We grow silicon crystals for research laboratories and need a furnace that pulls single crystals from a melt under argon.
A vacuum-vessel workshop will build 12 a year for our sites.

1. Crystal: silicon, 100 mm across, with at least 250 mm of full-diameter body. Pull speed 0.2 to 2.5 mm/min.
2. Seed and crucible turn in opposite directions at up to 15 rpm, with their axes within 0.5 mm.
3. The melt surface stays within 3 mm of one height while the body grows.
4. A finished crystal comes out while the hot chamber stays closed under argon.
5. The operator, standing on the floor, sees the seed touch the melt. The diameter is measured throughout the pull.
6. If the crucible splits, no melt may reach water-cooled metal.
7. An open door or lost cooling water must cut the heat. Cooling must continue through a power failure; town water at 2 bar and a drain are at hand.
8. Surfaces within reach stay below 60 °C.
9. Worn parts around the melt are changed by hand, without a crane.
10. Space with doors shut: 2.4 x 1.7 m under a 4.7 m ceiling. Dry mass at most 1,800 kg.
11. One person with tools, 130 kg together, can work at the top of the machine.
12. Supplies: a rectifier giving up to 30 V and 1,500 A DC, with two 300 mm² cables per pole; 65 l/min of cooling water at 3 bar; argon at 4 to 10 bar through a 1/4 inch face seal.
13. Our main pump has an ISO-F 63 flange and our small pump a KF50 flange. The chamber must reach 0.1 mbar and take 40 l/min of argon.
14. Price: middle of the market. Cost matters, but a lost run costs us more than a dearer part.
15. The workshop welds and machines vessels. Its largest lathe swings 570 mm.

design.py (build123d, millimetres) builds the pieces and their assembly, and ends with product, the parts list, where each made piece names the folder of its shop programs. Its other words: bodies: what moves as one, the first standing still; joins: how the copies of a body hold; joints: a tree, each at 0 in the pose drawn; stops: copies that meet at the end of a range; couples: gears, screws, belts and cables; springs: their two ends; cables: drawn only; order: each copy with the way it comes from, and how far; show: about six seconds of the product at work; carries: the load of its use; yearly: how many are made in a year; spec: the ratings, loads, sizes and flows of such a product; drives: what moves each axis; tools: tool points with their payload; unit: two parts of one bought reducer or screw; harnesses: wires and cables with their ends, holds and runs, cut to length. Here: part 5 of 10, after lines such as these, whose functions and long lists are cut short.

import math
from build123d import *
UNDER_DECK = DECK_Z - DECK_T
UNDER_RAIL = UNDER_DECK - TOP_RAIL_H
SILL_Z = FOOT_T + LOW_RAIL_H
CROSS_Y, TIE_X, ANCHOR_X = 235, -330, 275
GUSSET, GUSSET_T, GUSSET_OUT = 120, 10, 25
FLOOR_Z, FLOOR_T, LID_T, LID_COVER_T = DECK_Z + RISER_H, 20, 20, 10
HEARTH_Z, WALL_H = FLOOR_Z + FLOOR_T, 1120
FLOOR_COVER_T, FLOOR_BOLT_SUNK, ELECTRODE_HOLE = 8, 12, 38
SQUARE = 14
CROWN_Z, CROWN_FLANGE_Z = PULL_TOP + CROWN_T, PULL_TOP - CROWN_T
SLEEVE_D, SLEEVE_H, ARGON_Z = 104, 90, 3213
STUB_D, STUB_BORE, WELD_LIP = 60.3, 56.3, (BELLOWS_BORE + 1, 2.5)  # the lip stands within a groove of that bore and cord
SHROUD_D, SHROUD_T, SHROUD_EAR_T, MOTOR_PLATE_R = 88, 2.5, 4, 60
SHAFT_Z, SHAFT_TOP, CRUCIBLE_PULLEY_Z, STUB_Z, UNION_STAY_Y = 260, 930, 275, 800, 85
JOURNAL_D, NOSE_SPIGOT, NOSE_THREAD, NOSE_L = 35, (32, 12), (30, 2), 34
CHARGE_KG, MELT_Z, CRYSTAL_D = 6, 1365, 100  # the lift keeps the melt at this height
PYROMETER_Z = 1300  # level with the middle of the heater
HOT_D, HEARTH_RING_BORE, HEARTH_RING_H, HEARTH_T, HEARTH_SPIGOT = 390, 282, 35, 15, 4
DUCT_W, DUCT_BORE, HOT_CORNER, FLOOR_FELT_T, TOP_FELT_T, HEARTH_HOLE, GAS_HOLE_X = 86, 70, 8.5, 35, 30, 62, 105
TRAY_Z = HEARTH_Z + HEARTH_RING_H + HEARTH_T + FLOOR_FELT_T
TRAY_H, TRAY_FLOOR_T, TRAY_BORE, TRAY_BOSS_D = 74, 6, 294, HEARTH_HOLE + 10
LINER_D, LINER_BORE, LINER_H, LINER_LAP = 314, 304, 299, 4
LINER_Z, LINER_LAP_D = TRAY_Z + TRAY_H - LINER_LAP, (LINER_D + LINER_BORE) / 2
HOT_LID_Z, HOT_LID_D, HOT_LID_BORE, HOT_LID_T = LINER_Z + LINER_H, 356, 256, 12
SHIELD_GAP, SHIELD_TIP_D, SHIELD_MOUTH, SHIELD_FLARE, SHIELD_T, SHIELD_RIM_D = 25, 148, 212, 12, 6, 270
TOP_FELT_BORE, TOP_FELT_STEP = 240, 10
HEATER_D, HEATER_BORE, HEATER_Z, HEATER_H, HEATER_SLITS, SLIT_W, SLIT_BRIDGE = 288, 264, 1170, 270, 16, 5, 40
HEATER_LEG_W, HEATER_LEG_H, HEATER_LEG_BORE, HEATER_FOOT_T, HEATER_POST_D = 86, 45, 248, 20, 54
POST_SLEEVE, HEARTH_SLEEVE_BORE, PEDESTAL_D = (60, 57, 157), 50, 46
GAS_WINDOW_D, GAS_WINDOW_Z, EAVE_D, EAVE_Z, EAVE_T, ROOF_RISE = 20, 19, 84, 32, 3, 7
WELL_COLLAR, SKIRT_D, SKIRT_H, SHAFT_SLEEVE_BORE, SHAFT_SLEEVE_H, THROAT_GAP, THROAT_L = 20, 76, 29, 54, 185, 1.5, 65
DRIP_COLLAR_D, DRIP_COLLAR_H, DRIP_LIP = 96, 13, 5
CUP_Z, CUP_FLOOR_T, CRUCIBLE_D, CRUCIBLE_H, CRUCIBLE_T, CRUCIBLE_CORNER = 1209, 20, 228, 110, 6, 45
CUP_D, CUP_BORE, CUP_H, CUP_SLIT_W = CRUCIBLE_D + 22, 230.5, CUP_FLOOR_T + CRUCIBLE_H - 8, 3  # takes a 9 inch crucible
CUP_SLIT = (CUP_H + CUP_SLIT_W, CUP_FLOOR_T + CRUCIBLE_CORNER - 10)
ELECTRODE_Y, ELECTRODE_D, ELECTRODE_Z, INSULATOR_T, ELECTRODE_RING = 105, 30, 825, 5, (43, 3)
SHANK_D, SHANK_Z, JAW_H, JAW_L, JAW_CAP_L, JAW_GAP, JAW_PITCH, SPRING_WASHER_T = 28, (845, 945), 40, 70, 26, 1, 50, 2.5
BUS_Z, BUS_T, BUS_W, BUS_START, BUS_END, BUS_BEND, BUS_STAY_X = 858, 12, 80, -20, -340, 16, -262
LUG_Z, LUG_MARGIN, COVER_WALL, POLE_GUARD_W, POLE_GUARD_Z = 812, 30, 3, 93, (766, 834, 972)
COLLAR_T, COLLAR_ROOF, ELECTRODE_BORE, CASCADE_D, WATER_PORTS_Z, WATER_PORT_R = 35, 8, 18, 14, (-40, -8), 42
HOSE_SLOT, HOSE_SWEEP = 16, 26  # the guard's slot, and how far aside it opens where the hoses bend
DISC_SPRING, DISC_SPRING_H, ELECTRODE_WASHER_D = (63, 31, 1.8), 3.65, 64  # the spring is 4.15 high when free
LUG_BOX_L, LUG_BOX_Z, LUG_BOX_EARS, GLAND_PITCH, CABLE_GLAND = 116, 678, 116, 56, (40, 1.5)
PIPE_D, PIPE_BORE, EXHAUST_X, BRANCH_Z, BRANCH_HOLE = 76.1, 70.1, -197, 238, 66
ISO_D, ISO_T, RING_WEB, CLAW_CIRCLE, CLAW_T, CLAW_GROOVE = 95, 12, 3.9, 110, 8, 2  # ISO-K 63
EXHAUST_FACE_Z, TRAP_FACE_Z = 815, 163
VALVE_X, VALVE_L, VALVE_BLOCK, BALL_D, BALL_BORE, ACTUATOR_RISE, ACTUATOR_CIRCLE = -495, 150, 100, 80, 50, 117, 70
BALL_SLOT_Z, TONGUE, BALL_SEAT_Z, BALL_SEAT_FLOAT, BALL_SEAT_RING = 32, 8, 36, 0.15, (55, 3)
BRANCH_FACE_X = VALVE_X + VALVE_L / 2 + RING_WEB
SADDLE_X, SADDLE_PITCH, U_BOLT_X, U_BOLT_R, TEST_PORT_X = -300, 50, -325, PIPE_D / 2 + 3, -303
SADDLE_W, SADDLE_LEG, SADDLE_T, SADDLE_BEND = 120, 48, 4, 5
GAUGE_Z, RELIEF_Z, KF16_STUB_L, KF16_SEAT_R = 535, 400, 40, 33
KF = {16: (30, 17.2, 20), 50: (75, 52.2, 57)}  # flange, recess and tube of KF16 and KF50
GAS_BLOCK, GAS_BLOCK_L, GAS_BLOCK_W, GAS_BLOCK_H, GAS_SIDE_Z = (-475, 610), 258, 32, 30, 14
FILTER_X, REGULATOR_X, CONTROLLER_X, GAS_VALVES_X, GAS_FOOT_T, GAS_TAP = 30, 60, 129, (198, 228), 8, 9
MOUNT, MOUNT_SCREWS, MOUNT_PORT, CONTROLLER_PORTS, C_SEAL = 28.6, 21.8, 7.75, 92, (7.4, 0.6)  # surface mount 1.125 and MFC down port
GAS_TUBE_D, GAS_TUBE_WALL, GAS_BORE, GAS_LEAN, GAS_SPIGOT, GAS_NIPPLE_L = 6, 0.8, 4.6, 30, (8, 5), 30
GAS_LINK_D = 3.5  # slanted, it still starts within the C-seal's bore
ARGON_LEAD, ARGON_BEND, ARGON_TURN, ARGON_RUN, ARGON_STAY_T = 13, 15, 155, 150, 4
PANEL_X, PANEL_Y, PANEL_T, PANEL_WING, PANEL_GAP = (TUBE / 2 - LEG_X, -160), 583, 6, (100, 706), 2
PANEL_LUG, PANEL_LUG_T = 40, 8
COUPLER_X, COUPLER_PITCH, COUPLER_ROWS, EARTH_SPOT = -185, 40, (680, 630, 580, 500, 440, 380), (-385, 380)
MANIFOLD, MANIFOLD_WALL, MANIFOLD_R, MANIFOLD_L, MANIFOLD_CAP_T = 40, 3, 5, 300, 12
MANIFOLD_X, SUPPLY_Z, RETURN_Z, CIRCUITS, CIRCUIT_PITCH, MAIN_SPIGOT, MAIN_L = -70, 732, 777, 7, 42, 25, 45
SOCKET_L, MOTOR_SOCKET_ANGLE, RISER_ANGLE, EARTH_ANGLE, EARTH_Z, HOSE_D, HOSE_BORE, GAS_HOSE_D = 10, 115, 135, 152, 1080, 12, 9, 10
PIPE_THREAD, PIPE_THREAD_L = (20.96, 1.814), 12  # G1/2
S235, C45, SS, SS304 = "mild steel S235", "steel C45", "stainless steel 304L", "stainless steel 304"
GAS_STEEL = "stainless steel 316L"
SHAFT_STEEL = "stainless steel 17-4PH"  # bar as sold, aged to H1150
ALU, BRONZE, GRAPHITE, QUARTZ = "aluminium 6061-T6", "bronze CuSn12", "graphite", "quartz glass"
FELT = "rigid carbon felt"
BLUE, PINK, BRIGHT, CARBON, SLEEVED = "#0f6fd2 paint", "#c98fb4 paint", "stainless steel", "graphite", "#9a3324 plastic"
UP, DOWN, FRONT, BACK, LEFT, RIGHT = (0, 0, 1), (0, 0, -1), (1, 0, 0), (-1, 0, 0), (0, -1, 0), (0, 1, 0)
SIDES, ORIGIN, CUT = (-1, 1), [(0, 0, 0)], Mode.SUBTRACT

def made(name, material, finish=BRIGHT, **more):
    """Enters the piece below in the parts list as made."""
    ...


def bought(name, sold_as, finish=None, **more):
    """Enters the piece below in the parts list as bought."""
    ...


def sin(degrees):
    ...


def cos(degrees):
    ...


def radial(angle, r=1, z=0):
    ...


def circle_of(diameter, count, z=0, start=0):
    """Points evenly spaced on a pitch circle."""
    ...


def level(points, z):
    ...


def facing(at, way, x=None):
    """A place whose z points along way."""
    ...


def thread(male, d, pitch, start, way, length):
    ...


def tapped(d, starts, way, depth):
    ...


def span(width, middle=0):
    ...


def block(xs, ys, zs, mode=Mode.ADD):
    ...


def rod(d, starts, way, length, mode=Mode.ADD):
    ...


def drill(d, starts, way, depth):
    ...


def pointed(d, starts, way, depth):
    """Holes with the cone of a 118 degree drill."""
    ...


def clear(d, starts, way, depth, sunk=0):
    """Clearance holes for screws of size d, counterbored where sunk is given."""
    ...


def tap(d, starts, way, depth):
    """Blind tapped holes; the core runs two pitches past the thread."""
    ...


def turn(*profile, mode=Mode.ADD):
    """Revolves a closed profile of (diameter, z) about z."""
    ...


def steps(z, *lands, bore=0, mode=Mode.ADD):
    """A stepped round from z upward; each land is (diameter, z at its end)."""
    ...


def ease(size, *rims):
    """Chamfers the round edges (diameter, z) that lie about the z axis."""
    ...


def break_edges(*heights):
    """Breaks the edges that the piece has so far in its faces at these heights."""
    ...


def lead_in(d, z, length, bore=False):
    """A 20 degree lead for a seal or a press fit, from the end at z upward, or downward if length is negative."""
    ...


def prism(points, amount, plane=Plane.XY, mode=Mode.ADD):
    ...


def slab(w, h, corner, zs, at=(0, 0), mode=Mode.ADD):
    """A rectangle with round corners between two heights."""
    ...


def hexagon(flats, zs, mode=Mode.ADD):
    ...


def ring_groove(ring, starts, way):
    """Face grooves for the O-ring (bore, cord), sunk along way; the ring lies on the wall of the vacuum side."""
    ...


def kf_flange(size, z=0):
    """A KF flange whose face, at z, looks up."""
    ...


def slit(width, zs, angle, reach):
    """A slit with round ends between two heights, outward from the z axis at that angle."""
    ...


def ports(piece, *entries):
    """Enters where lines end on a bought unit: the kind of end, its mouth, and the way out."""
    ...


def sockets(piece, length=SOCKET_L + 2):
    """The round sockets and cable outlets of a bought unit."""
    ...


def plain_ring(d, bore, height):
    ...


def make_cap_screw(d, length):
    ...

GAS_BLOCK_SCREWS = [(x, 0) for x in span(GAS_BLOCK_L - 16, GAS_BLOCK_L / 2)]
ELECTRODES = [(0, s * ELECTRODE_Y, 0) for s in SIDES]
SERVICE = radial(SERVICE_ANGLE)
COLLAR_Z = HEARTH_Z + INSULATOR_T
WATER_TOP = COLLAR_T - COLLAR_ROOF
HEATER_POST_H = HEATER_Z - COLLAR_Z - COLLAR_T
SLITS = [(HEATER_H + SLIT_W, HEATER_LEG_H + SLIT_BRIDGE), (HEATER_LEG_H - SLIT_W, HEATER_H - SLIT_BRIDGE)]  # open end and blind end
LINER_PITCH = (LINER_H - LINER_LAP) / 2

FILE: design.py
SHIELD_TIP = MELT_Z + SHIELD_GAP - HOT_LID_Z - HOT_LID_T
JAW_SCREWS = [(-JAW_GAP / 2, y, JAW_H / 2) for y in span(JAW_PITCH)]
BUS_SCREWS = [((BUS_START - JAW_L) / 2, y, 0) for y in span(BUS_W / 2)]
POLE_GUARD_SCREWS = [(JAW_CAP_L - 8, y, 0) for y in span(BUS_W - 18)]
HEARTH_HOLES = ORIGIN + ELECTRODES + [(s * GAS_HOLE_X, 0, 0) for s in SIDES]


@made("Electrode", "copper OFHC", "copper",
      threads=[thread(True, 24, 3, (0, 0, COLLAR_T + 5), UP, 25),
               *[thread(True, ELECTRODE_D, 1.5, (0, 0, low - COLLAR_Z), UP, high - low) for low, high in ((ELECTRODE_Z, SHANK_Z[0]), (SHANK_Z[1], FLOOR_Z))]])
def make_electrode():
    """The underside of its collar is at z = 0. The ring nut passes over the plain shank, which the jaw grips.
    The water runs up into the collar, and takes the post's heat off above the seals."""
    tip, low, high = (z - COLLAR_Z for z in (ELECTRODE_Z, *SHANK_Z))
    with BuildPart() as electrode:
        steps(tip, (ELECTRODE_D, low), (SHANK_D, high), (ELECTRODE_D, 0), (56, COLLAR_T), (19.5, COLLAR_T + 5), (24, COLLAR_T + 30))
        ease(1, (ELECTRODE_D, tip))
        ease(2, (24, COLLAR_T + 30))
        drill(ELECTRODE_BORE, [(0, 0, tip)], UP, WATER_TOP - tip)
    return electrode.part


@made("Electrode bush", "PTFE", "white plastic")
def make_electrode_bush():
    with BuildPart() as bush:
        steps(1 - FLOOR_T, (ELECTRODE_HOLE - 0.4, 0), (62, INSULATOR_T), bore=ELECTRODE_D + 0.1)
        ease(0.5, (ELECTRODE_HOLE - 0.4, 1 - FLOOR_T), (ELECTRODE_D + 0.1, INSULATOR_T))
        ring_groove(ELECTRODE_RING, [(0, 0, INSULATOR_T)], DOWN)
    return bush.part


@made("Electrode washer", "G10 laminate", "green plastic")
def make_electrode_washer():
    return plain_ring(ELECTRODE_WASHER_D, ELECTRODE_D + 0.3, INSULATOR_T)


@bought("Disc spring", "disc spring DIN 2093 C 63, 63 x 31 x 1.8", "steel", grams=33)
def make_disc_spring():
    """Pressed in by 0.5, a third of a turn of the ring nut, it keeps 2.1 kN on the bush as that warms, cools and settles."""
    d, bore, t = DISC_SPRING
    with BuildPart() as spring:
        turn((d, 0), (d, t), (bore, DISC_SPRING_H), (bore, DISC_SPRING_H - t))
    return spring.part


@bought("Electrode water head", "cooling cascade M30x1.5 with riser tube 14 x 204, two compression ports 12", "brass", grams=480,
        threads=[thread(False, ELECTRODE_D, 1.5, (0, 0, 0), UP, 14)])
@ports("Electrode water head", *[("fitting", (0, WATER_PORT_R, z), RIGHT) for z in WATER_PORTS_Z])
def make_electrode_water_head():
    (supply, back), riser = WATER_PORTS_Z, COLLAR_Z + WATER_TOP - 8 - ELECTRODE_Z
    with BuildPart() as head:
        hexagon(36, (supply - 12, 14))
        drill(ELECTRODE_D, ORIGIN, UP, 14)
        drill(ELECTRODE_BORE + 4, ORIGIN, DOWN, 14)
        steps(-14, (CASCADE_D, riser))
        rod(16, [(0, WATER_PORT_R, z) for z in WATER_PORTS_Z], LEFT, WATER_PORT_R - 18)
        with BuildSketch(*[Plane(facing((0, WATER_PORT_R, z), LEFT, FRONT)) for z in WATER_PORTS_Z]):  # the nuts
            RegularPolygon(19 / 2, 6, major_radius=False)
        extrude(amount=14)
        steps(supply - 4, (CASCADE_D - 2, riser), mode=CUT)
        drill(8, [(0, CASCADE_D / 2 + 1, back), (0, 0, supply)], RIGHT, WATER_PORT_R)
    return head.part


@made("Electrode jaw", "copper ETP", SLEEVED)
def make_electrode_jaw():
    """With its cap it squeezes 3400 mm2 of the electrode's shank: 0.4 A/mm2. The gap between them stays open."""
    with BuildPart() as jaw:
        block((-JAW_L, -JAW_GAP / 2), span(BUS_W), (0, JAW_H))
        drill(SHANK_D, ORIGIN, UP, JAW_H)
        tap(10, JAW_SCREWS, BACK, 20)
        drill(10, BUS_SCREWS, UP, JAW_H)
    return jaw.part


@made("Jaw cap", "copper ETP", "tin")
def make_jaw_cap():
    with BuildPart() as cap:
        block((JAW_GAP / 2, JAW_CAP_L), span(BUS_W), (0, JAW_H))
        drill(SHANK_D, ORIGIN, UP, JAW_H)
        clear(10, JAW_SCREWS, FRONT, JAW_CAP_L + JAW_GAP)
        tap(6, POLE_GUARD_SCREWS, UP, 10)
    return cap.part


@bought("Spring washer", "conical spring washer DIN 6796 M10", "steel", grams=6)
def make_spring_washer():
    return plain_ring(23, 10.5, SPRING_WASHER_T)  # as it lies when pressed flat


@made("Bus bar", "copper ETP", SLEEVED)
def make_bus_bar():
    """Tinned, and coated with epoxy between its joints. Its leg takes the lugs of two 300 mm2 cables, back to back on an M16 bolt."""
    leg, lug = BUS_END + BUS_T / 2, LUG_Z - BUS_Z
    with BuildPart() as bar:
        with BuildLine(Plane.XZ):
            FilletPolyline((BUS_START, BUS_T / 2), (BUS_END, BUS_T / 2), (BUS_END, lug - LUG_MARGIN), radius=BUS_BEND + BUS_T / 2)
        with BuildSketch(Plane.YZ.offset(BUS_START)):
            Rectangle(BUS_W, BUS_T, align=(Align.CENTER, Align.MIN))
        sweep()
        clear(10, BUS_SCREWS, UP, BUS_T)
        clear(8, [(BUS_STAY_X, 0, 0)], UP, BUS_T)
        clear(16, [(leg, 0, lug)], BACK, BUS_T)
    return bar.part


@made("Pole guard", "PA12", "black plastic")
def make_pole_guard():
    """Goes on from below over water head, jaw and ring nut, and hangs on the jaw's cap by two nylon screws.
    Its slot, under the bus bar, is open to the rim, so that it goes on and comes off past the finished hoses."""
    (low, step, top), half = (z - BUS_Z for z in POLE_GUARD_Z), POLE_GUARD_W / 2
    back = -JAW_L - 2 * COVER_WALL
    with BuildPart() as guard:
        for wall, mode in ((0, Mode.ADD), (COVER_WALL, CUT)):
            slab(POLE_GUARD_W - 2 * wall, POLE_GUARD_W - 2 * wall, 6 - wall, (low + wall, top), mode=mode)
            slab(half - back - 2 * wall, POLE_GUARD_W - 2 * wall, 6 - wall, (step + wall, top), ((half + back) / 2, 0), mode)
        block((back, -JAW_L), span(BUS_W + 2), (-1, top), CUT)
        for x, y, _ in POLE_GUARD_SCREWS:
            block(span(16, x), (y - math.copysign(7, y), math.copysign(half, y)), (BUS_T - SHROUD_EAR_T, BUS_T))
        clear(6, POLE_GUARD_SCREWS, UP, BUS_T)
        drill(11, POLE_GUARD_SCREWS, DOWN, -low)  # for the screws and their key
        block((back, 0), span(HOSE_SLOT), (ELECTRODE_Z + WATER_PORTS_Z[0] - HOSE_SLOT / 2 - BUS_Z, top), CUT)
        block((back, -half), (0, HOSE_SWEEP), (step, top), CUT)
    return guard.part


@bought("Nylon screw", "nylon cap screw M6x12", "white plastic", grams=1, threads=[thread(True, 6, 1, (0, 0, -12), UP, 12)])
def make_nylon_screw():
    return make_cap_screw(6, 12)


LUG_BOX_H, LUG_BOX_GLANDS = UNDER_DECK - LUG_BOX_Z, [(x, 0, 0) for x in span(GLAND_PITCH)]


@made("Lug box", "PA12", "black plastic")
def make_lug_box():
    """Covers the leg of a bus bar up to the deck. With its glands slack it slides down the rectifier's cables and lays the lugs bare."""
    with BuildPart() as box:
        slab(24, LUG_BOX_EARS + 16, 6, (LUG_BOX_H - 2 * COVER_WALL, LUG_BOX_H))
        slab(LUG_BOX_L, POLE_GUARD_W, 6, (0, LUG_BOX_H))
        slab(LUG_BOX_L - 2 * COVER_WALL, POLE_GUARD_W - 2 * COVER_WALL, 6 - COVER_WALL, (2 * COVER_WALL, LUG_BOX_H), mode=CUT)
        block((0, LUG_BOX_L), span(BUS_W + 2), (BUS_Z - LUG_BOX_Z - 1, LUG_BOX_H), CUT)
        drill(CABLE_GLAND[0] + 0.5, LUG_BOX_GLANDS, UP, 2 * COVER_WALL)
        clear(6, [(0, y, LUG_BOX_H) for y in span(LUG_BOX_EARS)], DOWN, 2 * COVER_WALL)
    return box.part


POWER_GLAND = "nylon cable gland M40x1.5 with lock nut, for cables of 22 to 32"


@bought("Power gland", POWER_GLAND, "black plastic", grams=55, threads=[thread(True, *CABLE_GLAND, (0, 0, 0), UP, 15)])
def make_power_gland():
    with BuildPart() as gland:
        steps(-32, (44, 0), (CABLE_GLAND[0], 15))
        for zs in ((-28, -12), (-6, 0)):
            hexagon(46, zs)
        drill(32, [(0, 0, -32)], UP, 47)
    return gland.part


@bought("Power gland nut", POWER_GLAND, "black plastic", grams=7, threads=[thread(False, *CABLE_GLAND, (0, 0, 0), UP, 7)])
def make_power_gland_nut():
    with BuildPart() as nut:
        hexagon(50, (0, 7))
        drill(CABLE_GLAND[0], ORIGIN, UP, 7)
    return nut.part


BUS_STAY_H = UNDER_DECK - BUS_Z - BUS_T


@bought("Bus insulator", "stand-off insulator 35, M8 stud and M8 insert", "red plastic", grams=70,
        threads=[thread(True, 8, 1.25, (0, 0, BUS_STAY_H), UP, 10), *tapped(8, ORIGIN, UP, 11)])
def make_bus_insulator():
    with BuildPart() as insulator:
        hexagon(30, (0, BUS_STAY_H))
        steps(BUS_STAY_H, (8, BUS_STAY_H + 10))
        drill(8, ORIGIN, UP, 11)
    return insulator.part


@made("Heater post", GRAPHITE, CARBON, threads=tapped(24, ORIGIN, UP, 35) + tapped(16, [(0, 0, HEATER_POST_H)], DOWN, 30))
def make_heater_post():
    with BuildPart() as post:
        steps(0, (HEATER_POST_D, HEATER_POST_H))
        tap(24, ORIGIN, UP, 35)
        tap(16, [(0, 0, HEATER_POST_H)], DOWN, 30)
        drill(10, ORIGIN, UP, HEATER_POST_H)  # vents both threads
        drill(3, [(0, 0, HEATER_POST_H / 2 + 3)], FRONT, HEATER_POST_D / 2)
    return post.part


@made("Heater bolt", GRAPHITE, CARBON, threads=[thread(True, 16, 2, (0, 0, -15), DOWN, 30)])
def make_heater_bolt():
    with BuildPart() as bolt:
        steps(-45, (16, 0), (34, 4))
        ease(1.4, (16, -45))
        hexagon(24, (4, 12))
    return bolt.part


HEATER_BORES = (2 * ELECTRODE_Y - TRAY_BOSS_D - 6, HEATER_FOOT_T), (HEATER_LEG_BORE, HEATER_LEG_H), (HEATER_BORE, HEATER_H)


@made("Heater", GRAPHITE, CARBON)
def make_heater():
    """Slits from top and bottom in turn make two meanders in parallel, 1180 mm2 together. Legs and feet, of 1720 mm2, are one with them.
    The feet roof the posts' holes in the tray."""
    with BuildPart() as heater:
        steps(0, (HEATER_D, HEATER_H))
        steps(0, *HEATER_BORES, mode=CUT)
        for s in SIDES:
            block((s * HEATER_LEG_W / 2, s * HEATER_D), span(2 * HEATER_D), (0, HEATER_LEG_H), CUT)
        clear(16, ELECTRODES, UP, HEATER_FOOT_T)
        for k in range(HEATER_SLITS):
            slit(SLIT_W, SLITS[k % 2], 360 * k / HEATER_SLITS, HEATER_D)
    return heater.part


def keyhole(d, w, zs, mode=Mode.ADD):
    """A disc with a lobe, w wide, that reaches back over the exhaust."""
    with BuildSketch(Plane.XY.offset(zs[0])) as outline:
        Circle(d / 2)
        SlotCenterPoint((EXHAUST_X / 2, 0), (EXHAUST_X, 0), w)
        fillet([corner for corner in outline.vertices() if EXHAUST_X + 1 < corner.X < 0], HOT_CORNER)
    extrude(outline.sketch, zs[1] - zs[0], mode=mode)


@made("Hearth ring", GRAPHITE, CARBON)
def make_hearth_ring():
    """Walls the exhaust in, so that the pump draws only through the hot zone: down the shield, over the melt, and down past the heater."""
    with BuildPart() as ring:
        keyhole(LINER_D, DUCT_W, (0, HEARTH_RING_H))
        keyhole(HEARTH_RING_BORE, DUCT_BORE, (0, HEARTH_RING_H), CUT)
    return ring.part


@made("Hearth plate", GRAPHITE, CARBON)
def make_hearth_plate():
    """Only felt lies on it, so it stays cool over the electrodes' bushes."""
    with BuildPart() as plate:
        keyhole(HOT_D, DUCT_W, (0, HEARTH_T))
        steps(-HEARTH_SPIGOT, (HEARTH_RING_BORE - 0.5, 0))
        drill(HEARTH_HOLE, level(HEARTH_HOLES, -HEARTH_SPIGOT), UP, HEARTH_T + HEARTH_SPIGOT)
    return plate.part


@made("Floor insulation", FELT, "dark grey felt")
def make_floor_insulation():
    with BuildPart() as felt:
        steps(0, (HOT_D, FLOOR_FELT_T))
        drill(HEARTH_HOLE, HEARTH_HOLES, UP, FLOOR_FELT_T)
    return felt.part


@made("Spill tray", GRAPHITE, CARBON)
def make_spill_tray():
    """Holds 2.8 litres below the tops of its bosses; the charge is 2.4 litres molten and 2.6 frozen. The liner stands in its rim."""
    brim = TRAY_H - LINER_LAP
    with BuildPart() as tray:
        steps(0, (LINER_D, TRAY_H))
        drill(LINER_LAP_D, [(0, 0, brim)], UP, LINER_LAP)
        with BuildSketch(Plane.XY.offset(TRAY_FLOOR_T)) as pan:
            Circle(TRAY_BORE / 2)
            Circle(TRAY_BOSS_D / 2, mode=CUT)
            for x, y, _ in HEARTH_HOLES[1:]:
                SlotCenterPoint((2 * x, 2 * y), (x, y), TRAY_BOSS_D, mode=CUT)
            fillet([corner for corner in pan.vertices() if math.hypot(corner.X, corner.Y) > TRAY_BORE / 2 - 1], HOT_CORNER)
        extrude(amount=TRAY_H, mode=CUT)
        drill(HEARTH_HOLE, HEARTH_HOLES, UP, brim)
    return tray.part


GAS_WINDOWS = [(radial(angle, TRAY_BOSS_D / 2, GAS_WINDOW_Z), radial(angle + 180)) for angle in range(45, 360, 90)]


@made("Hearth sleeve", GRAPHITE, CARBON)
def make_hearth_sleeve():
    """Hangs in a gas hole of the tray. The gas enters by four windows over the tray's brim; the roof sheds spilled melt past them into the pan."""
    foot, eave = HEARTH_Z + HEARTH_RING_H - LINER_Z, EAVE_Z + EAVE_T
    with BuildPart() as sleeve:
        steps(foot, (HEARTH_HOLE - 0.5, 0), (TRAY_BOSS_D, EAVE_Z), (EAVE_D, eave))
        turn((0, eave), (EAVE_D, eave), (10, eave + ROOF_RISE), (0, eave + ROOF_RISE))
        ease(1, (HEARTH_HOLE - 0.5, foot))
        steps(foot, (HEARTH_SLEEVE_BORE, EAVE_Z - 1), mode=CUT)
        for mouth, way in GAS_WINDOWS:
            drill(GAS_WINDOW_D, [mouth], way, TRAY_BOSS_D / 4)
    return sleeve.part


@made("Shaft sleeve", GRAPHITE, CARBON)
def make_shaft_sleeve():
    """Stands on the floor over the stub's collar and reaches up under the cup: it shuts the shaft's well off from the exhaust and its dust,
    and centres hearth and tray."""
    socket = STUB_D + 0.5
    with BuildPart() as sleeve:
        steps(0, (SKIRT_D, SKIRT_H), (HEARTH_HOLE - 0.5, SHAFT_SLEEVE_H))
        steps(0, (socket, WELL_COLLAR + 2), (SHAFT_SLEEVE_BORE, SHAFT_SLEEVE_H - THROAT_L), (PEDESTAL_D + 2 * THROAT_GAP, SHAFT_SLEEVE_H), mode=CUT)
        ease(3, (socket, 0))  # clears the stub's weld
        ease(1, (HEARTH_HOLE - 0.5, SHAFT_SLEEVE_H))
    return sleeve.part


@made("Post sleeve", QUARTZ, "clear")
def make_post_sleeve():
    """Keeps an arc from striking between a heater post and the hearth."""
    return plain_ring(*POST_SLEEVE)


@made("Liner", GRAPHITE, CARBON)
def make_liner():
    """Two of these stand on each other, with a lap."""
    with BuildPart() as ring:
        steps(0, (LINER_LAP_D - 0.3, LINER_LAP), (LINER_D, LINER_PITCH + LINER_LAP), bore=LINER_BORE)
        drill(LINER_LAP_D, [(0, 0, LINER_PITCH)], UP, LINER_LAP)
    return ring.part


@made("Side insulation", FELT, "dark grey felt")
def make_side_insulation():
    with BuildPart() as felt:
        steps(0, (HOT_D, HOT_LID_Z - TRAY_Z), bore=LINER_D + 1)
        drill(20, [(0, 0, PYROMETER_Z - TRAY_Z)], SERVICE, HOT_D)  # the pyrometer looks at the liner
    return felt.part


@made("Hot zone lid", GRAPHITE, CARBON)
def make_hot_zone_lid():
    """Its rim ends within the felt."""
    with BuildPart() as lid:
        steps(-LINER_LAP, (LINER_LAP_D - 0.3, 0), (HOT_LID_D, HOT_LID_T), bore=HOT_LID_BORE)
        drill(SHIELD_RIM_D + 1, [(0, 0, HOT_LID_T)], DOWN, SHIELD_T)
    return lid.part


TOP_FELT_RECESS = HOT_LID_T + 1
TOP_FELT_MOUTH = [(TOP_FELT_BORE + 2 * rise, TOP_FELT_RECESS + rise + TOP_FELT_STEP) for rise in range(0, TOP_FELT_T, TOP_FELT_STEP)]


@made("Top insulation", FELT, "dark grey felt")
def make_top_insulation():
    """Its stepped mouth carries on the shield's flare."""
    with BuildPart() as felt:
        steps(0, (HOT_D, TOP_FELT_RECESS + TOP_FELT_T))
        steps(0, (HOT_LID_D + 1, TOP_FELT_RECESS), *TOP_FELT_MOUTH, mode=CUT)
    return felt.part


@made("Heat shield", GRAPHITE, CARBON)
def make_heat_shield():
    """Hangs by its rim, whose top is at z = 0, flush in the lid, and ends just over the melt. It is the same all round;
    its mouth flares at 45 degrees, and the top of the door's window looks over it at the seed."""
    knee = SHIELD_MOUTH - 2 * SHIELD_FLARE
    with BuildPart() as shield:
        turn((SHIELD_TIP_D, SHIELD_TIP), (knee + 2 * SHIELD_T, -SHIELD_FLARE - SHIELD_T / 2), (SHIELD_MOUTH + SHIELD_T, -SHIELD_T),
             (SHIELD_RIM_D, -SHIELD_T), (SHIELD_RIM_D, 0), (SHIELD_MOUTH, 0), (knee, -SHIELD_FLARE), (SHIELD_TIP_D - 2 * SHIELD_T, SHIELD_TIP))
    return shield.part


PEDESTAL_H = CUP_Z - SHAFT_TOP


@made("Pedestal", GRAPHITE, CARBON, threads=[thread(False, *NOSE_THREAD, (0, 0, NOSE_SPIGOT[1] + 2), UP, NOSE_L - NOSE_SPIGOT[1]),
                                             thread(True, 30, 2, (0, 0, PEDESTAL_H + 4), UP, 14)])
def make_pedestal():
    """Stands on the shaft's shoulder, centred by the spigot. Its collar sheds spilled melt clear of the shaft sleeve, into the tray."""
    low, top = PEDESTAL_H - DRIP_COLLAR_H, PEDESTAL_H + 18
    with BuildPart() as pedestal:
        turn((0, 0), (PEDESTAL_D, 0), (PEDESTAL_D, low + DRIP_LIP), (DRIP_COLLAR_D - 6, low), (DRIP_COLLAR_D, low), (DRIP_COLLAR_D, PEDESTAL_H),
             (27, PEDESTAL_H), (27, PEDESTAL_H + 4), (30, PEDESTAL_H + 4), (30, top), (0, top))
        steps(0, (NOSE_SPIGOT[0], NOSE_SPIGOT[1] + 2), (NOSE_THREAD[0], NOSE_L + 2), (NOSE_THREAD[0] + 0.5, NOSE_L + 8), mode=CUT)
        ease(2, (30, PEDESTAL_H + 18))
        ease(0.5, (NOSE_SPIGOT[0], 0))
        drill(3, [(0, 0, NOSE_L + 5)], FRONT, PEDESTAL_D)  # vents the socket
    return pedestal.part


def bowl(d, corner, zs, mode=Mode.ADD):
    with BuildSketch(Plane.XZ) as section:
        with Locations((0, zs[0])):
            Rectangle(d / 2, zs[1] - zs[0], align=Align.MIN)
        fillet(section.vertices().group_by(Axis.X)[-1].sort_by(Axis.Y)[0], corner)
    revolve(section.sketch, Axis.Z, mode=mode)


@made("Crucible cup", GRAPHITE, CARBON, threads=[thread(False, 30, 2, (0, 0, 0), UP, CUP_FLOOR_T)])
def make_crucible_cup():
    """Its slits let it shrink on cooling round the quartz, which has sagged against it and does not shrink."""
    with BuildPart() as cup:
        bowl(CUP_D, CRUCIBLE_CORNER, (0, CUP_H))
        bowl(CUP_BORE, CRUCIBLE_CORNER, (CUP_FLOOR_T, CUP_H), CUT)
        ease(2, (CUP_BORE, CUP_H))
        drill(30, ORIGIN, UP, CUP_FLOOR_T)
        for k in range(4):
            slit(CUP_SLIT_W, CUP_SLIT, 90 * k, CUP_D)
    return cup.part


@made("Crucible", QUARTZ, "white plastic")
def make_crucible():
    with BuildPart() as crucible:
        bowl(CRUCIBLE_D, CRUCIBLE_CORNER, (0, CRUCIBLE_H))
        bowl(CRUCIBLE_D - 2 * CRUCIBLE_T, CRUCIBLE_CORNER - CRUCIBLE_T, (CRUCIBLE_T, CRUCIBLE_H), CUT)
    return crucible.part


# ---------------------------------------------------------------- vacuum line

DOWNPIPE_Z = (TRAP_FACE_Z + ISO_T, EXHAUST_FACE_Z - RING_WEB - ISO_T)
BRANCH_L = EXHAUST_X - BRANCH_FACE_X - ISO_T


@made("Exhaust stub", SS)
def make_exhaust_stub():
    return plain_ring(PIPE_D, PIPE_BORE, FLOOR_Z - EXHAUST_FACE_Z - ISO_T)


@made("Downpipe", SS)
def make_downpipe():
    foot, top = DOWNPIPE_Z
    with BuildPart() as pipe:
        steps(0, (PIPE_D, top - foot), bore=PIPE_BORE)
        drill(BRANCH_HOLE, [(0, 0, BRANCH_Z - foot)], BACK, PIPE_D)
        drill(KF[16][2], [(0, 0, z - foot) for z in (GAUGE_Z, RELIEF_Z)], RIGHT, PIPE_D)
    return pipe.part


@made("Branch pipe", SS)
def make_branch_pipe():
    """Coped to the downpipe, whose axis is its x."""
    with BuildPart() as pipe:
        steps(16, (PIPE_D, BRANCH_L), bore=PIPE_BORE)
        drill(PIPE_D, [(-PIPE_D, 0, 0)], FRONT, 2 * PIPE_D)
        drill(KF[16][2], [(0, 0, EXHAUST_X - TEST_PORT_X)], FRONT, PIPE_D)
    return pipe.part


def iso_flange(depth):
    """ISO-K 63, its face at z = 0."""
    with BuildPart() as flange:
        steps(-ISO_T, (ISO_D, 0))
        ease(0.5, (ISO_D, -ISO_T), (ISO_D, 0))
        steps(-ISO_T, (ISO_D - 5, CLAW_GROOVE - ISO_T), bore=ISO_D - 15, mode=CUT)
        drill(70, ORIGIN, DOWN, depth)
    return flange.part


@made("Pipe flange", SS)
def make_pipe_flange():
    return iso_flange(ISO_T)


@made("Trap blank", SS)
def make_trap_blank():
    return iso_flange(4.5)


def centring_ring(lip, outside):
    with BuildPart() as ring:
        steps(-2, (lip, 0), (outside, RING_WEB), (lip, RING_WEB + 2), bore=lip - 2)
    return ring.part


@bought("ISO63 ring", "ISO-K 63 centring ring with FKM O-ring", "aluminium", grams=45)
def make_iso63_ring():
    return centring_ring(69.7, 92)


@bought("KF16 ring", "KF16 centring ring with FKM O-ring", BRIGHT, grams=6)
def make_kf16_ring():
    return centring_ring(17, 29)


@bought("KF50 ring", "KF50 centring ring with FKM O-ring", BRIGHT, grams=22)
def make_kf50_ring():
    return centring_ring(52, 66)


def claw(heel, hole):
    """About its bolt, its back at z = 0; the tooth, toward -x, lies in the flange's groove."""
    with BuildPart() as jaw:
        block((-14, 12), span(16), (-CLAW_T, 0))
        block((-14, -11), span(10), (-CLAW_T - 1.8, 0))
        block((-7.3, 12), span(16), (-CLAW_T - heel, 0))
        drill(hole, ORIGIN, DOWN, CLAW_T + heel)
    return jaw.part


@bought("Claw", "ISO-K claw M8", "zinc steel", grams=55)
def make_claw():
    return claw(ISO_T + RING_WEB, 8.5)


@bought("Tapped claw", "ISO-K counter claw, tapped M8", "zinc steel", grams=48, threads=tapped(8, ORIGIN, DOWN, CLAW_T + ISO_T))
def make_tapped_claw():
    return claw(ISO_T, 8)


@made("KF16 stub", SS)
def make_kf16_stub():
    with BuildPart() as stub:
        steps(-KF16_STUB_L, (KF[16][2] - 0.1, -3))
        kf_flange(16)  # KF16
        drill(16, ORIGIN, DOWN, KF16_STUB_L)
    return stub.part


@made("KF16 blank", SS)
def make_kf16_blank():
    with BuildPart() as blank:
        kf_flange(16)  # KF16
    return blank.part


def kf_clamp_half(size, wing_nut):
    """The half on the +y side, about the middle of the joint; the hinge lies toward +x."""
    outside, _, tube = KF[size]
    rim, width, ear = (44, 17, 11) if size == 16 else (108, 30, 24)
    flank = lambda d: RING_WEB / 2 + 3 + (outside - d) / 2 * math.tan(math.radians(15))  # drawn up tight on both flanges' tapers
    with BuildPart() as half:
        steps(-width / 2, (rim, width / 2))
        block(span(rim + 2 * ear), (0, ear * 0.7), span(width))
        drill(tube + 3, [(0, 0, -width)], UP, 2 * width)
        turn((tube, -flank(tube)), (outside + 4.5, -flank(outside + 4.5)), (outside + 4.5, flank(outside + 4.5)), (tube, flank(tube)), mode=CUT)
        block(span(2 * rim), (-rim, 0), span(width), CUT)
        if wing_nut:
            rod(ear * 0.8, [(-(rim + ear) / 2, 0, 0)], RIGHT, ear * 1.5)
            block(span(4, -(rim + ear) / 2), (ear * 1.1, ear * 2), span(width + ear))
    return half.part


@bought("KF16 clamp", "KF16 hinged clamp with wing nut", "aluminium", grams=35)
def make_kf16_clamp():
    return kf_clamp_half(16, True)


@bought("KF16 clamp jaw", "KF16 hinged clamp with wing nut", "aluminium", grams=25)
def make_kf16_clamp_jaw():
    return kf_clamp_half(16, False)


@bought("KF50 clamp", "KF50 heavy hinged clamp with wing nut", "black paint", grams=220)
def make_kf50_clamp():
    return kf_clamp_half(50, True)


@bought("KF50 clamp jaw", "KF50 heavy hinged clamp with wing nut", "black paint", grams=180)
def make_kf50_clamp_jaw():
    return kf_clamp_half(50, False)


def kf16_unit(d, length):
    with BuildPart() as unit:
        steps(-30 - length, (d, -30), (19, -3))
        kf_flange(16)
        drill(12, ORIGIN, DOWN, 28)
    return unit.part


@bought("Vacuum gauge", "capacitance diaphragm gauge 0.01 to 1100 mbar, KF16, 24 V 1 W", "white plastic", grams=260)
@ports("Vacuum gauge", ("M12 4", (0, 0, -90), DOWN))
def make_vacuum_gauge():
    return kf16_unit(46, 60)


@bought("Relief valve", "relief valve KF16, opens at 35 mbar", BRIGHT, grams=140)
def make_relief_valve():
    return kf16_unit(30, 35)


SADDLE_H = BRANCH_Z - PIPE_D / 2 - SILL_Z
U_BOLT_HOLES = [(U_BOLT_X - SADDLE_X, s * U_BOLT_R, SADDLE_H) for s in SIDES]
SADDLE_FOOT_HOLES = [(TIE_X - SADDLE_X, y, 0) for y in span(SADDLE_PITCH)]


@made("Pipe saddle", SS304, "#cdb9be paint")
def make_pipe_saddle():
    """A channel whose web lies at x = 0 and whose flanges point back."""
    with BuildPart() as saddle:
        with BuildSketch(Plane.XZ) as section:
            with Locations((-SADDLE_LEG, SADDLE_H / 2)):
                RectangleRounded(2 * SADDLE_LEG, SADDLE_H, SADDLE_BEND + SADDLE_T)
                RectangleRounded(2 * (SADDLE_LEG - SADDLE_T), SADDLE_H - 2 * SADDLE_T, SADDLE_BEND, mode=CUT)
            Rectangle(SADDLE_LEG, SADDLE_H, align=(Align.MAX, Align.MIN), mode=Mode.INTERSECT)
        extrude(section.sketch, SADDLE_W / 2, both=True)
        clear(6, U_BOLT_HOLES, DOWN, SADDLE_T)
        clear(5, SADDLE_FOOT_HOLES, UP, SADDLE_T)
    return saddle.part


@bought("U-bolt", "U-bolt M6 for pipe 76.1, stainless", BRIGHT, grams=55,
        threads=[thread(True, 6, 1, (0, s * U_BOLT_R, -60), UP, 30) for s in SIDES])
def make_u_bolt():
    with BuildPart() as bolt:
        with BuildSketch():
            with Locations((0, U_BOLT_R)):
                Circle(3)
        revolve(axis=Axis.X, revolution_arc=180)
        rod(6, [(0, s * U_BOLT_R, 0) for s in SIDES], DOWN, 60)
    return bolt.part


END_THREAD, END_THREAD_L, END_RING, BLOCK_BEVEL = 85, 20, (88, 2.5), 4
ACTUATOR_SCREWS = circle_of(ACTUATOR_CIRCLE, 4, start=45)  # ISO 5211 F07


@made("Valve block", SS, "#ac88d6 paint", inside=BRIGHT,
      threads=[thread(False, END_THREAD, 2, (s * VALVE_BLOCK / 2, 0, 0), (-s, 0, 0), END_THREAD_L) for s in SIDES])
def make_valve_block():
    half = VALVE_BLOCK / 2
    with BuildPart() as body:
        Box(VALVE_BLOCK, VALVE_BLOCK, VALVE_BLOCK)
        chamfer(body.edges().filter_by(Axis.X), BLOCK_BEVEL)
        drill(BALL_D + 2, [(-half, 0, 0)], FRONT, VALVE_BLOCK)
        for s in SIDES:
            drill(END_THREAD, [(s * half, 0, 0)], (-s, 0, 0), END_THREAD_L)
            drill(END_THREAD + 0.5, [(s * (half - END_THREAD_L), 0, 0)], (-s, 0, 0), 4)  # relief
        drill(21, ORIGIN, UP, half)
    return body.part


@made("Valve end", SS, "#ac88d6 paint", inside=BRIGHT, threads=[thread(True, END_THREAD, 2, (0, 0, 30), UP, 16)])
def make_valve_end():
    """Its z runs outward from the ball's centre; the face is ISO-F 63, and its holes take the pin spanner that screws it in."""
    half, face = VALVE_BLOCK / 2, VALVE_L / 2
    with BuildPart() as end:
        steps(30, (END_THREAD, half - 4), (END_THREAD - 3, half), (98, half + 6), (80, face - ISO_T), (130, face))
        steps(30, (66, BALL_SEAT_Z), (BALL_BORE, face - 4.5), (70, face), mode=CUT)
        ease(1.4, (END_THREAD, 30))
        ease(0.5, (66, 30), (130, face - ISO_T), (130, face))
        ring_groove(END_RING, [(0, 0, half)], UP)
        ring_groove(BALL_SEAT_RING, [(0, 0, BALL_SEAT_Z)], UP)
        drill(8, circle_of(CLAW_CIRCLE, 4, face, 45), DOWN, ISO_T)
    return end.part


@made("Valve seat", "PTFE", "white plastic")
def make_valve_seat():
    """The O-ring behind it, squeezed by 0.55, seals its back and presses it onto the ball with about 400 N."""
    with BuildPart() as seat:
        steps(26, (65.9, BALL_SEAT_Z - BALL_SEAT_FLOAT), bore=BALL_BORE)
        Sphere(BALL_D / 2, mode=CUT)
    return seat.part


@made("Valve ball", "stainless steel 316L")
def make_valve_ball():
    with BuildPart() as ball:
        Sphere(BALL_D / 2, rotation=(0, 90, 0))
        drill(BALL_BORE, [(-BALL_D, 0, 0)], FRONT, 2 * BALL_D)
        block(span(TONGUE + 0.1), span(BALL_D), (BALL_SLOT_Z, BALL_D), CUT)  # when shut, it floats along this slot onto its seat
    return ball.part


TONGUE_TOP, STEM_RING_Z, STEM_COLLAR_Z, STEM_SHOULDER = BALL_D / 2 + 1, 70, ACTUATOR_RISE - 5, ACTUATOR_RISE - 0.2


@made("Valve stem", SHAFT_STEEL)
def make_valve_stem():
    with BuildPart() as stem:
        steps(BALL_SLOT_Z + 0.3, (19.94, STEM_RING_Z - 1.7), (16, STEM_RING_Z + 1.7), (19.94, STEM_COLLAR_Z), (28, STEM_SHOULDER))
        lead_in(19.94, BALL_SLOT_Z + 0.3, 2)
        for s in SIDES:
            block((s * TONGUE / 2, s * 10), span(20), (BALL_SLOT_Z, TONGUE_TOP), CUT)
        block(span(SQUARE), span(SQUARE), (STEM_COLLAR_Z, ACTUATOR_RISE + 16))
    return stem.part


@made("Valve neck", SS, "#9672bc paint", inside=BRIGHT)
def make_valve_neck():
    with BuildPart() as neck:
        steps(VALVE_BLOCK / 2, (48, ACTUATOR_RISE - 10), (90, ACTUATOR_RISE), bore=20)
        drill(29, [(0, 0, STEM_COLLAR_Z)], UP, 5)
        lead_in(20, STEM_COLLAR_Z, -2, bore=True)
        ease(0.5, (90, ACTUATOR_RISE - 10), (90, ACTUATOR_RISE))
        clear(8, level(ACTUATOR_SCREWS, ACTUATOR_RISE), DOWN, 10)
    return neck.part


ACTUATOR = "electric quarter-turn actuator 24 V 40 W, 50 N m, modulating, shuts by its spring in 3 s without power, F07, with position switches"


@bought("Valve actuator case", ACTUATOR, "#ac88d6 paint", grams=5500, threads=tapped(8, ACTUATOR_SCREWS, UP, 13))
@ports("Valve actuator case", ("M12 8", (85, 83 + SOCKET_L, 90), RIGHT))
def make_valve_actuator_case():
    with BuildPart() as case:
        slab(208, 166, 4, (0, 123))
        slab(102, 104, 4, (123, 175))
        rod(20, [(0, 0, 175)], UP, 6)  # position indicator
        drill(26.2, ORIGIN, UP, 25)
        drill(8, ACTUATOR_SCREWS, UP, 13)
        sockets("Valve actuator case")
    return case.part


@bought("Valve actuator output", ACTUATOR, "steel", grams=75)
def make_valve_actuator_output():
    with BuildPart() as output:
        steps(0, (26, 25))
        block(span(SQUARE + 0.05), span(SQUARE + 0.05), (0, 18), CUT)
    return output.part


# ---------------------------------------------------------------- argon

# The gas passes filter, regulator and flow controller; one valve leads it to the top of the pull chamber, the other to the neck.
# With the flap shut and both valves open, the two hoses equalise the chambers.
MOUNTS_X = (FILTER_X, REGULATOR_X, *GAS_VALVES_X)
MOUNT_HOLES = [(x, y) for x in span(MOUNT_SCREWS) for y in span(MOUNT_SCREWS)]
CONTROLLER_HOLES = [(x, y) for x in span(CONTROLLER_PORTS) for y in span(MOUNT_SCREWS)]
GAS_SCREWS = [(at + x, y) for at in MOUNTS_X for x, y in MOUNT_HOLES] + [(CONTROLLER_X + x, y) for x, y in CONTROLLER_HOLES]
GAS_LINKS = [(FILTER_X, REGULATOR_X - MOUNT_PORT), (REGULATOR_X, CONTROLLER_X - CONTROLLER_PORTS / 2),
             (CONTROLLER_X + CONTROLLER_PORTS / 2, GAS_VALVES_X[0] - MOUNT_PORT), (GAS_VALVES_X[0] + MOUNT_PORT, GAS_VALVES_X[1] - MOUNT_PORT)]
GAS_ENDS = {"argon in": (FILTER_X - MOUNT_PORT, 1), "neck valve": (GAS_VALVES_X[0], -1), "top valve": (GAS_VALVES_X[1], -1)}  # port and side
GAS_PORTS = [(x, 0, GAS_BLOCK_H) for x in [*sum(GAS_LINKS, ()), *(x for x, _ in GAS_ENDS.values()), GAS_VALVES_X[1] + MOUNT_PORT]]  # the last is blind
GAS_SOCKETS = [([(x, s * GAS_BLOCK_W / 2, GAS_SIDE_Z)], (0, -s, 0)) for x, s in GAS_ENDS.values()]
GAS_WAYS = [([(x, 0, GAS_BLOCK_H) for x in sum(GAS_LINKS, ())], DOWN, C_SEAL[1] + 1),
            ([(x, 0, GAS_BLOCK_H) for x, _ in GAS_ENDS.values()], DOWN, GAS_BLOCK_H - GAS_SIDE_Z + 3),
            *[(*socket, GAS_BLOCK_W / 2 - 1) for socket in GAS_SOCKETS]]

GAS_SLANTS = [([(x, 0, GAS_BLOCK_H - C_SEAL[1])], (-s * sin(GAS_LEAN), 0, -cos(GAS_LEAN)), (link[1] - link[0]) / 2 / sin(GAS_LEAN) + 1.5 - s)
              for link in GAS_LINKS for x, s in zip(link, SIDES)]
FACE_SEAL_THREAD, GAS_HEXAGON = (14.29, 1.411), (16, (6, GAS_NIPPLE_L - 15.7))  # 9/16-18


@made("Gas block", GAS_STEEL)
def make_gas_block():
    """Bases for surface mount 1.125 and MFC down port; under the ports' upright bores, two slanted holes that meet join each to the next."""
    with BuildPart() as base:
        block((0, GAS_BLOCK_L), span(GAS_BLOCK_W), (0, GAS_BLOCK_H))
        break_edges(0, GAS_BLOCK_H)
        drill(C_SEAL[0], GAS_PORTS, DOWN, C_SEAL[1])
        for way in GAS_WAYS:
            pointed(GAS_BORE, *way)
        for slant in GAS_SLANTS:
            pointed(GAS_LINK_D, *slant)
        for socket in GAS_SOCKETS:
            pointed(GAS_SPIGOT[0], *socket, GAS_SPIGOT[1])
        tap(4, level(GAS_SCREWS, GAS_BLOCK_H), DOWN, GAS_TAP)
        clear(5, level(GAS_BLOCK_SCREWS, GAS_BLOCK_H), DOWN, GAS_BLOCK_H, sunk=13)
    return base.part


@made("Gas nipple", GAS_STEEL, threads=[thread(True, *FACE_SEAL_THREAD, (0, 0, GAS_NIPPLE_L - 4.8), DOWN, 8)])
def make_gas_nipple():
    """Face seal 1/4 male."""
    tip, d = GAS_NIPPLE_L, FACE_SEAL_THREAD[0]
    with BuildPart() as nipple:
        steps(-GAS_SPIGOT[1], (GAS_SPIGOT[0] - 0.1, 0), (12, tip - 12.8), (d, tip - 4.8), (12.2, tip - 0.4))
        ease(0.8, (d, tip - 4.8))
        hexagon(*GAS_HEXAGON)
        with Locations((0, 0, tip - 0.8)):
            Torus(7.85 / 2, 0.8)  # the bead
        drill(GAS_BORE, [(0, 0, tip)], DOWN, tip + GAS_SPIGOT[1])
    return nipple.part


@bought("Gas nut", "hose end, face seal 1/4 female, with nickel gasket", BRIGHT, grams=40, threads=[thread(False, *FACE_SEAL_THREAD, (0, 0, -12), UP, 10)])
@ports("Gas nut", ("fitting", (0, 0, 22), UP))
def make_gas_nut():
    """Screws onto a nipple, whose bead is at z = 0."""
    with BuildPart() as nut:
        hexagon(19.05, (-12, 8.6))
        steps(8.6, (8.9, 12), (13, 22))
        steps(-12, (FACE_SEAL_THREAD[0], 0), (GAS_BORE, 22), mode=CUT)
    return nut.part


def gas_foot(length, holes, ways=(-MOUNT_PORT, 0)):
    slab(length, MOUNT, 2, (0, GAS_FOOT_T))
    clear(4, level(holes, 0), UP, GAS_FOOT_T)
    for d, depth in (C_SEAL, (GAS_BORE, GAS_FOOT_T - 1)):
        drill(d, [(x, 0, 0) for x in ways], UP, depth)


@bought("Gas filter", "gas filter 0.003 um, 100 l/min, surface mount 1.125 with C-seals", BRIGHT, grams=140)
def make_gas_filter():
    with BuildPart() as case:
        gas_foot(MOUNT, MOUNT_HOLES)
        steps(GAS_FOOT_T, (22, 85))
        fillet(case.edges().sort_by(Axis.Z)[-1], 4)
    return case.part


@bought("Gas regulator", "pressure regulator 10 bar, preset to 2 bar, surface mount 1.125 with C-seals", BRIGHT, grams=190)
def make_gas_regulator():
    with BuildPart() as case:
        gas_foot(MOUNT, MOUNT_HOLES)
        steps(GAS_FOOT_T, (23, 40), (19, 70))
        hexagon(13, (70, 80))
    return case.part


@bought("Flow controller", "mass flow controller, argon 50 l/min, 24 V 5 W, down port 92 with C-seals", "light grey plastic", grams=900)
@ports("Flow controller", ("M12 8", (0, 0, 125 + SOCKET_L), UP))
def make_flow_controller():
    with BuildPart() as case:
        gas_foot(105, CONTROLLER_HOLES, span(CONTROLLER_PORTS))
        slab(80, MOUNT, 2, (GAS_FOOT_T, 125))
        sockets("Flow controller")
    return case.part


@bought("Gas valve", "solenoid diaphragm valve 24 V 4 W, shut without power, surface mount 1.125 with C-seals", "black paint", grams=210)
@ports("Gas valve", ("M8 4", (0, 0, 75 + SOCKET_L), UP))
def make_gas_valve():
    """Its side ports are always joined; the diaphragm shuts the middle one."""
    with BuildPart() as case:
        gas_foot(MOUNT, MOUNT_HOLES, (-MOUNT_PORT, 0, MOUNT_PORT))
        hexagon(19, (GAS_FOOT_T, 25))
        steps(25, (23, 75))
        sockets("Gas valve")
    return case.part


ARGON_END = Pos(ARGON_BEND, 0, ARGON_LEAD) * Rot(0, ARGON_TURN, 0) * Pos(-ARGON_BEND, 0, ARGON_RUN)


@made("Argon tube", GAS_STEEL)
def make_argon_tube():
    """Starts along z on the inlet's weld end, and turns back to the service side."""
    with BuildPart() as tube:
        with BuildLine(Plane.XZ):
            Line((0, 0), (0, ARGON_LEAD))
            CenterArc((ARGON_BEND, ARGON_LEAD), ARGON_BEND, 180, -ARGON_TURN)
            PolarLine((ARGON_BEND * (1 - cos(ARGON_TURN)), ARGON_LEAD + ARGON_BEND * sin(ARGON_TURN)), ARGON_RUN, 90 - ARGON_TURN)
        with BuildSketch():
            Circle(GAS_TUBE_D / 2)
            Circle(GAS_TUBE_D / 2 - GAS_TUBE_WALL, mode=CUT)
        sweep()
    return tube.part


@made("Argon stay", SS)
def make_argon_stay():
    """Stands on the crown plate, and takes the spanner's torque off the tube."""
    with BuildPart() as stay:
        steps(0, (24, ARGON_STAY_T))
        block(span(24), (CROWN_Z - ARGON_Z, 0), (0, ARGON_STAY_T))
        drill(GAS_SPIGOT[0], ORIGIN, UP, ARGON_STAY_T)
    return stay.part


# ---------------------------------------------------------------- wiring and cooling water

CIRCUIT_NAMES = ("upper", "jacket", "floor", "near electrode", "shaft", "far electrode", "door")  # the upper one cools lid, flap seat and pull chamber
SWITCHED = [name for name in CIRCUIT_NAMES if name != "shaft"]  # the shaft's flow switch is on its union

# Each line to the cabinet: its coupler's kind, row and column
LINES = {**{f"{name} flow": ("M12 4", 0, k) for k, name in enumerate(SWITCHED)},
         "lift power": ("M17 7", 1, 0), "lift encoder": ("M12 8", 1, 1), "limits": ("M12 8", 1, 2),
         "stop": ("M12 4", 1, 3), "main door": ("M12 4", 1, 4), "pyrometer": ("M12 4", 1, 5),
         "winch limits": ("M12 4", 2, 0), "pull door": ("M12 4", 2, 1), "seed encoder": ("M12 8", 2, 2), "seed power": ("M17 7", 2, 3),
         "winch power": ("M17 7", 2, 4), "winch encoder": ("M12 8", 2, 5),
         "flap open": ("M12 4", 3, 0), "flap shut": ("M12 4", 3, 1), "pull gauge": ("M12 4", 3, 2),
         "gauge": ("M12 4", 3, 3), "valve": ("M12 8", 3, 4), "cut-out": ("M12 4", 3, 5),
         "shaft flow": ("M12 4", 4, 0), "crucible power": ("M17 7", 4, 1), "crucible encoder": ("M12 8", 4, 2),
         "argon flow": ("M12 8", 4, 3), "neck argon": ("M12 4", 4, 4), "top argon": ("M12 4", 4, 5),
         "standby drain": ("M12 4", 5, 0), "camera": ("M12 4", 5, 3), "platform stop": ("M12 4", 5, 4)}
COUPLER_THREAD = {"M12 4": 16, "M12 8": 16, "M17 7": 20}
MANIFOLD_PORTS = [(0, -MANIFOLD / 2, (k - (CIRCUITS - 1) / 2) * CIRCUIT_PITCH) for k in range(CIRCUITS)]
MAIN_PORT, SPARE_PORT, STANDBY_PORT = ((0, MANIFOLD / 2, k * CIRCUIT_PITCH) for k in (0.5, -2.5, -1))  # the spare one takes a gauge or a safety valve
MANIFOLD_SCREWS = [(x, z) for x in span(MANIFOLD_L + MANIFOLD_CAP_T, MANIFOLD_X) for z in (SUPPLY_Z, RETURN_Z)]
PANEL_SCREWS = [*[(x, SILL_Z + PANEL_LUG / 2) for x in (PANEL_X[0] + PANEL_LUG, PANEL_X[1] - PANEL_LUG)],
                *[(x, UNDER_RAIL - PANEL_LUG / 2) for x in (PANEL_X[0] + GUSSET + PANEL_LUG, PANEL_WING[0] + PANEL_LUG / 2)]]
FITTING_THREAD = [thread(False, *PIPE_THREAD, (0, 0, -PIPE_THREAD_L), UP, PIPE_THREAD_L)]


def coupler_spot(row, column):
    """The machine's x and z."""
    return (COUPLER_X - column * COUPLER_PITCH, COUPLER_ROWS[row])


COUPLER_HOLES = [(COUPLER_THREAD[kind], (*coupler_spot(row, column), PANEL_T)) for kind, row, column in LINES.values()]


@made("Service panel", S235, BLUE, threads=[thread(False, d, 1.5, spot, DOWN, PANEL_T) for d, spot in COUPLER_HOLES])
def make_service_panel():
    """Where the lines from the cabinet and the chiller end. Its x and y are the machine's x and z, its top looks inward."""
    (wing, wing_z), back, front = PANEL_WING, PANEL_X[0] + PANEL_GAP, PANEL_X[1]
    low, top, ear, ear_z = SILL_Z + PANEL_GAP, UNDER_RAIL - PANEL_GAP, wing + PANEL_LUG, UNDER_RAIL - PANEL_LUG
    with BuildPart() as panel:
        prism([(back, low), (front, low), (front, wing_z), (wing, wing_z), (wing, ear_z), (ear, ear_z), (ear, top),
               (back + GUSSET + 10, top), (back, top - GUSSET - 10)], PANEL_T)
        break_edges(0, PANEL_T)
        for d, spot in COUPLER_HOLES:
            drill(d, [spot], DOWN, PANEL_T)
        drill(35, [(MANIFOLD_X + s * port[2], z, 0) for s, z in zip(SIDES, (RETURN_Z, SUPPLY_Z)) for port in (MAIN_PORT, SPARE_PORT, STANDBY_PORT)],
              UP, PANEL_T)
        clear(6, level(MANIFOLD_SCREWS, 0), UP, PANEL_T)
        clear(8, level(PANEL_SCREWS, 0), UP, PANEL_T)
    return panel.part


@made("Panel lug", S235, BLUE)
def make_panel_lug():
    with BuildPart() as lug:
        block(span(PANEL_LUG), span(PANEL_LUG), (0, PANEL_LUG_T))
        drill(8, ORIGIN, UP, PANEL_LUG_T)
    return lug.part
